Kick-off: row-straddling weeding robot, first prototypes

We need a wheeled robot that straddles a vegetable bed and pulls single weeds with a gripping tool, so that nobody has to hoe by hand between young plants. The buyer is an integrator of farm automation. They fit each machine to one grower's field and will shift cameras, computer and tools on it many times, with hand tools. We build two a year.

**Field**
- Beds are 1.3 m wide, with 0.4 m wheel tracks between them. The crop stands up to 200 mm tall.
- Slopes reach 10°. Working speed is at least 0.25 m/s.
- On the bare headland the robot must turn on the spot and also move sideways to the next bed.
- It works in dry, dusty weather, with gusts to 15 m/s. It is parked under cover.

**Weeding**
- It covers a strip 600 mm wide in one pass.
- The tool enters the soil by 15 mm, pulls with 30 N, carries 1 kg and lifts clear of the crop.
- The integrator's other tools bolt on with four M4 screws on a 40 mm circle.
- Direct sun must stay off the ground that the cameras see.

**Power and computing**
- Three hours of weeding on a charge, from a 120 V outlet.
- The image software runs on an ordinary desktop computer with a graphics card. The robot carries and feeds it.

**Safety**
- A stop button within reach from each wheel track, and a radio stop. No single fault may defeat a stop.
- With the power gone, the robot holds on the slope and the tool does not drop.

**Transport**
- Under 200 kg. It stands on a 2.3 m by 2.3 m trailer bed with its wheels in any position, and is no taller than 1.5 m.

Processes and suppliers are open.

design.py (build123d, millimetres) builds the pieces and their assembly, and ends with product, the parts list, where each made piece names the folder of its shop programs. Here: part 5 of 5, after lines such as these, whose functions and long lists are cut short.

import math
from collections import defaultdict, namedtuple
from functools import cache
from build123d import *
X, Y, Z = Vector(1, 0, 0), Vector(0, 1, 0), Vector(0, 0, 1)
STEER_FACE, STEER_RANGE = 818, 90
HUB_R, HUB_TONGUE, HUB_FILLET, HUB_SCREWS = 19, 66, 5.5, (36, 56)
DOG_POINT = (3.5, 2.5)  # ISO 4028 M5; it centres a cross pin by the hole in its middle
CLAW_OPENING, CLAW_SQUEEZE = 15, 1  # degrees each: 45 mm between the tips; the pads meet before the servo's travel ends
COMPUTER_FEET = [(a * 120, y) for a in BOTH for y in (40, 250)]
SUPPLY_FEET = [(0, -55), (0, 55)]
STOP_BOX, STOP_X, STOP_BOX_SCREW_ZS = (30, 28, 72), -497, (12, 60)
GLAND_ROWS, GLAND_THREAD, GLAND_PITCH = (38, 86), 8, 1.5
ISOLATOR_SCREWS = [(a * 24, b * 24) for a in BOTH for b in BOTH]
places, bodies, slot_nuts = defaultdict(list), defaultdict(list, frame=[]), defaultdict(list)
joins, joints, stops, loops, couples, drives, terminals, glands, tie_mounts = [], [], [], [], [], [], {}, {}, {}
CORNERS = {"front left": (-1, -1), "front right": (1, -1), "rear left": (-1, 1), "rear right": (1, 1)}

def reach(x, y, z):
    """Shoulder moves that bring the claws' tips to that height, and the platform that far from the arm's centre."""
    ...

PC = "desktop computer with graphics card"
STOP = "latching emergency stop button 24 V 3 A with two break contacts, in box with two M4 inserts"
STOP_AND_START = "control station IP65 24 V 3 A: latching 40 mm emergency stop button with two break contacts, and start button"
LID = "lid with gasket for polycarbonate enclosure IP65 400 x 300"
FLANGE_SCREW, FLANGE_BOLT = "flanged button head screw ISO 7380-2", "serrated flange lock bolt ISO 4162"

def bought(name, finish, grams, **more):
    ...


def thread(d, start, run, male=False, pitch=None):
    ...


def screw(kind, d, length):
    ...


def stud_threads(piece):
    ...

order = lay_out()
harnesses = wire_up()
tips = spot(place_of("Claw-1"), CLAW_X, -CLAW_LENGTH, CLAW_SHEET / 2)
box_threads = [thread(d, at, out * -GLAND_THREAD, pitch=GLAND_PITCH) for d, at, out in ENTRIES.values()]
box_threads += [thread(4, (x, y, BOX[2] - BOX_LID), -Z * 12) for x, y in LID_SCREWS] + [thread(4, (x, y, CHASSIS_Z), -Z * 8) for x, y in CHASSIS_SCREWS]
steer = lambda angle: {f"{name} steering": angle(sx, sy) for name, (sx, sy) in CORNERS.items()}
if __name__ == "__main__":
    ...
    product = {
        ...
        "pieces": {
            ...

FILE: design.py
            "Computer": bought(PC, "black paint", 4500, threads=[thread(4, (x, y, 0), Z * 10) for x, y in COMPUTER_FEET]),
            "Computer panel": bought(PC, "#a4a7ad paint", 300),
            "Computer supply": bought("computer power supply 120 V 450 W", "#15191d paint", 1500, threads=[thread(4, (x, y, 0), Z * 10) for x, y in SUPPLY_FEET]),
            "Control box": bought("polycarbonate enclosure IP65 400 x 300 x 120, with threaded entries", "light grey plastic", 1100, material="PC", threads=box_threads),
            "Box lid": bought(LID, "light grey plastic", 495, material="PC"),
            "Lid gasket": bought(LID, "black rubber", 5, material="rubber EPDM"),
            "Gland M12": bought("GLAND M12", "grey plastic", 4, material="PA6"),
            "Gland M16": bought("GLAND M16", "grey plastic", 7, material="PA6"),
            "Split gland": bought("split cable gland M16 with 5 mm seal, IP65", "grey plastic", 9, material="PA6", threads=[thread(16, (0, 0, 0), -Z * GLAND_THREAD, True, GLAND_PITCH)]),
            "Main fuse": bought("two-way fuse holder with bolt-down fuses 40 A and 30 A, 32 V", "black plastic", 110, threads=stud_threads("Main fuse")),
            "Isolator": bought("two-pole battery isolator switch 100 A 32 V, IP66 in a panel", "#8c2b2b plastic", 190,
                               threads=stud_threads("Isolator") + [thread(4, (x, y, 0), Z * 9) for x, y in ISOLATOR_SCREWS]),
            "Bus bar": bought("bus bar 100 A, four M6 studs", "black plastic", 80, threads=stud_threads("Bus bar")),
            "Contactor": bought("DC contactor 50 A with mirror contact, coil 24 V 3 W", "black plastic", 190, threads=stud_threads("Contactor")),
            "Radio stop": bought("radio stop receiver IP65 24 V with two relay contacts", "dark grey plastic", 110),
            "Stop box": bought(STOP, "#dfe0cf plastic", 70, threads=[thread(4, (0, STOP_BOX[1] / 2, z), -Y * 8) for z in STOP_BOX_SCREW_ZS]),
            "Stop button": bought(STOP, "#e03a52 plastic", 10),
            "Stop station": bought(STOP_AND_START, "#e8c820 plastic", 170),
            "Stop mushroom": bought(STOP_AND_START, "#e03a52 plastic", 30),
            "Start button": bought(STOP_AND_START, "#2f9a6a plastic", 15),
            "Cable strap": bought("hook-and-loop cable strap 20 mm", "black fabric", 5, material="fabric"),
            "Gearbox tie": bought("cable tie 4.8 x 300", "black plastic", 2, material="PA6", flexible=True),
            "Edge trim": bought("clip-on rubber edge trim for 2 mm sheet, 150 long", "black rubber", 7, material="rubber EPDM"),
            "Roof tape": bought("white self-adhesive cloth tape 72 mm, 2.7 m", "white plastic", 45, material="fabric", flexible=True),
            "Tie mount": bought("quarter-turn cable tie mount clip, slot 8", "light grey plastic", 2, material="PA6"),
            "Slot nut": bought("T-slot nut M6 with spring ball, slot 8", "zinc steel", 9, threads=[thread(6, (0, 0, -0.5), -Z * 7)]),
            "Double slot nut": bought("double T-slot nut M5, slot 6", "zinc steel", 8, threads=[thread(5, (x - sum(HUB_SCREWS) / 2, 0, -0.3), -Z * 4.9) for x in HUB_SCREWS]),
            "Terminal nut": bought("insulated terminal nut M6 with serrated face", "black plastic", 4, threads=[thread(6, (0, 0, 0), Z * 10)]),
            "Axle key": bought("parallel key DIN 6885 A 6x6x18", "steel", 5),
            "Circlip": bought("circlip DIN 471 20 x 1.2", "blackened steel", 1.3, flexible=True),
            "Washer M4": {"bought": "ISO7089 M4", "finish": "zinc steel"},
            "Washer M6": {"bought": "ISO7089 M6", "finish": "zinc steel"},
            "Wide washer M4": bought("washer ISO 7093 4.3 x 12 x 1", "zinc steel", 1),
            "Wide washer M6": bought("washer ISO 7093 6.4 x 18 x 1.6", "zinc steel", 3),
            "Fender washer M8": bought("extra-thick fender washer 8.4 x 30 x 4", "zinc steel", 20),
            "Board spacer": bought("nylon spacer 3.2 x 7 x 8", "white plastic", 0.3),
            "Flag spacer": bought("steel spacer 5.3 x 10 x 8", "zinc steel", 3.5),
            "Cap screw M3x5": {"bought": "ISO4762 M3x5", "finish": "zinc steel"},
            "Cap screw M3x14": {"bought": "ISO4762 M3x14", "finish": "zinc steel"},
            "Cap screw M4x8": {"bought": "ISO4762 M4x8", "finish": "zinc steel"},
            "Cap screw M4x10": {"bought": "ISO4762 M4x10", "finish": "zinc steel"},
            "Cap screw M4x12": {"bought": "ISO4762 M4x12", "finish": "zinc steel"},
            "Cap screw M4x20": {"bought": "ISO4762 M4x20", "finish": "zinc steel"},
            "Cap screw M4x25": {"bought": "ISO4762 M4x25", "finish": "zinc steel"},
            "Cap screw M4x35": {"bought": "ISO4762 M4x35", "finish": "zinc steel"},
            "Cap screw M4x40": {"bought": "ISO4762 M4x40", "finish": "zinc steel"},
            "Cap screw M5x12": {"bought": "ISO4762 M5x12", "finish": "zinc steel"},
            "Cap screw M5x16": {"bought": "ISO4762 M5x16", "finish": "zinc steel"},
            "Cap screw M6x10": {"bought": "ISO4762 M6x10", "finish": "zinc steel"},
            "Cap screw M6x12": {"bought": "ISO4762 M6x12", "finish": "zinc steel"},
            "Cap screw M6x16": {"bought": "ISO4762 M6x16", "finish": "zinc steel"},
            "Cap screw M6x20": {"bought": "ISO4762 M6x20", "finish": "zinc steel"},
            "Cap screw M6x30": {"bought": "ISO4762 M6x30", "finish": "zinc steel"},
            "Threaded rod M6x200": {"bought": "ROD M6x200", "finish": "zinc steel"},
            "Button screw M5x14": {"bought": "ISO7380 M5x14", "finish": "zinc steel"},
            "Button screw M6x22": {"bought": "ISO7380 M6x22", "finish": "zinc steel"},
            "Button screw M8x20": {"bought": "ISO7380 M8x20", "finish": "zinc steel"},
            "Sunk screw M4x12": {"bought": "ISO10642 M4x12", "finish": "zinc steel"},
            "Sunk screw M6x16": {"bought": "ISO10642 M6x16", "finish": "zinc steel"},
            "Set screw M5x6": {"bought": "ISO4026 M5x6", "finish": "zinc steel"},
            "Set screw M5x8": {"bought": "ISO4026 M5x8", "finish": "zinc steel"},
            "Set screw M6x6": {"bought": "ISO4026 M6x6", "finish": "zinc steel"},
            "Dog screw M5x8": bought("dog-point set screw ISO 4028 M5x8", "zinc steel", 1, threads=[thread(5, (0, 0, 0), -Z * (8 - DOG_POINT[1]), male=True)]),
            "Tapping screw 4.2x13": {"bought": "TAPPING 4.2x13", "finish": "zinc steel"},
            "Spring pin 8x30": bought("slotted spring pin ISO 13337 8x30", "blackened steel", 4),
            "Spring pin 8x40": bought("slotted spring pin ISO 13337 8x40", "blackened steel", 5),
            "Nut M6": {"bought": "ISO4032 M6", "finish": "zinc steel"},
            "Lock nut M3": {"bought": "ISO10511 M3", "finish": "zinc steel"},
            "Lock nut M4": {"bought": "ISO10511 M4", "finish": "zinc steel"},
            "Lock nut M6": {"bought": "ISO7040 M6", "finish": "zinc steel"},
            "Lock nut M10": {"bought": "ISO7040 M10", "finish": "zinc steel"},
            "Flange screw M6x10": screw(FLANGE_SCREW, 6, 10),
            "Flange screw M6x20": screw(FLANGE_SCREW, 6, 20),
            "Flange screw M6x25": screw(FLANGE_SCREW, 6, 25),
            "Flange bolt M6x10": screw(FLANGE_BOLT, 6, 10),
            "Flange bolt M6x16": screw(FLANGE_BOLT, 6, 16),
            "Flange bolt M6x40": screw(FLANGE_BOLT, 6, 40),
            "Flange bolt M6x55": screw(FLANGE_BOLT, 6, 55),
            "Flange bolt M8x18": screw(FLANGE_BOLT, 8, 18),
            "Flange bolt M10x40": screw(FLANGE_BOLT, 10, 40),
            "Sensor nut": {"bought": "ISO4035 M12x1"},
        },
        "bodies": bodies,
        "joins": joins,
        "joints": joints,
        "stops": stops,
        "loops": loops,
        "couples": couples,
        "drives": drives,
        "tools": [{"on": "Gripper frame-1", "at": tips, "payload_kg": 1}],
        "rolls": {"along": X, "wheels": [[f"{name} wheel", f"Tyre-{k}"] for k, name in enumerate(CORNERS, 1)], "driven_by": "front left wheel"},  # all four wheels drive
        "digs": ["Claw-1", "Claw-2"],
        "harnesses": harnesses,
        "order": order,
        "show": [
            {"move": {f"{name} drive": 160 for name in CORNERS} | reach(0, 0, 250), "seconds": 1.6},
            {"move": {"grip": CLAW_OPENING, **reach(60, 250, 5)}, "seconds": 0.9},
            {"move": {"grip": 0}, "seconds": 0.3},
            {"move": reach(-200, -120, 200), "seconds": 0.9},
            {"move": {"grip": CLAW_OPENING}, "seconds": 0.3},
            {"move": steer(lambda sx, sy: -43 * sx * sy), "seconds": 1},
            {"move": steer(lambda sx, sy: -STEER_RANGE * sx * sy), "seconds": 1.1},
        ],
        "spec": {"grams": 140000, "volts": 24},
    }
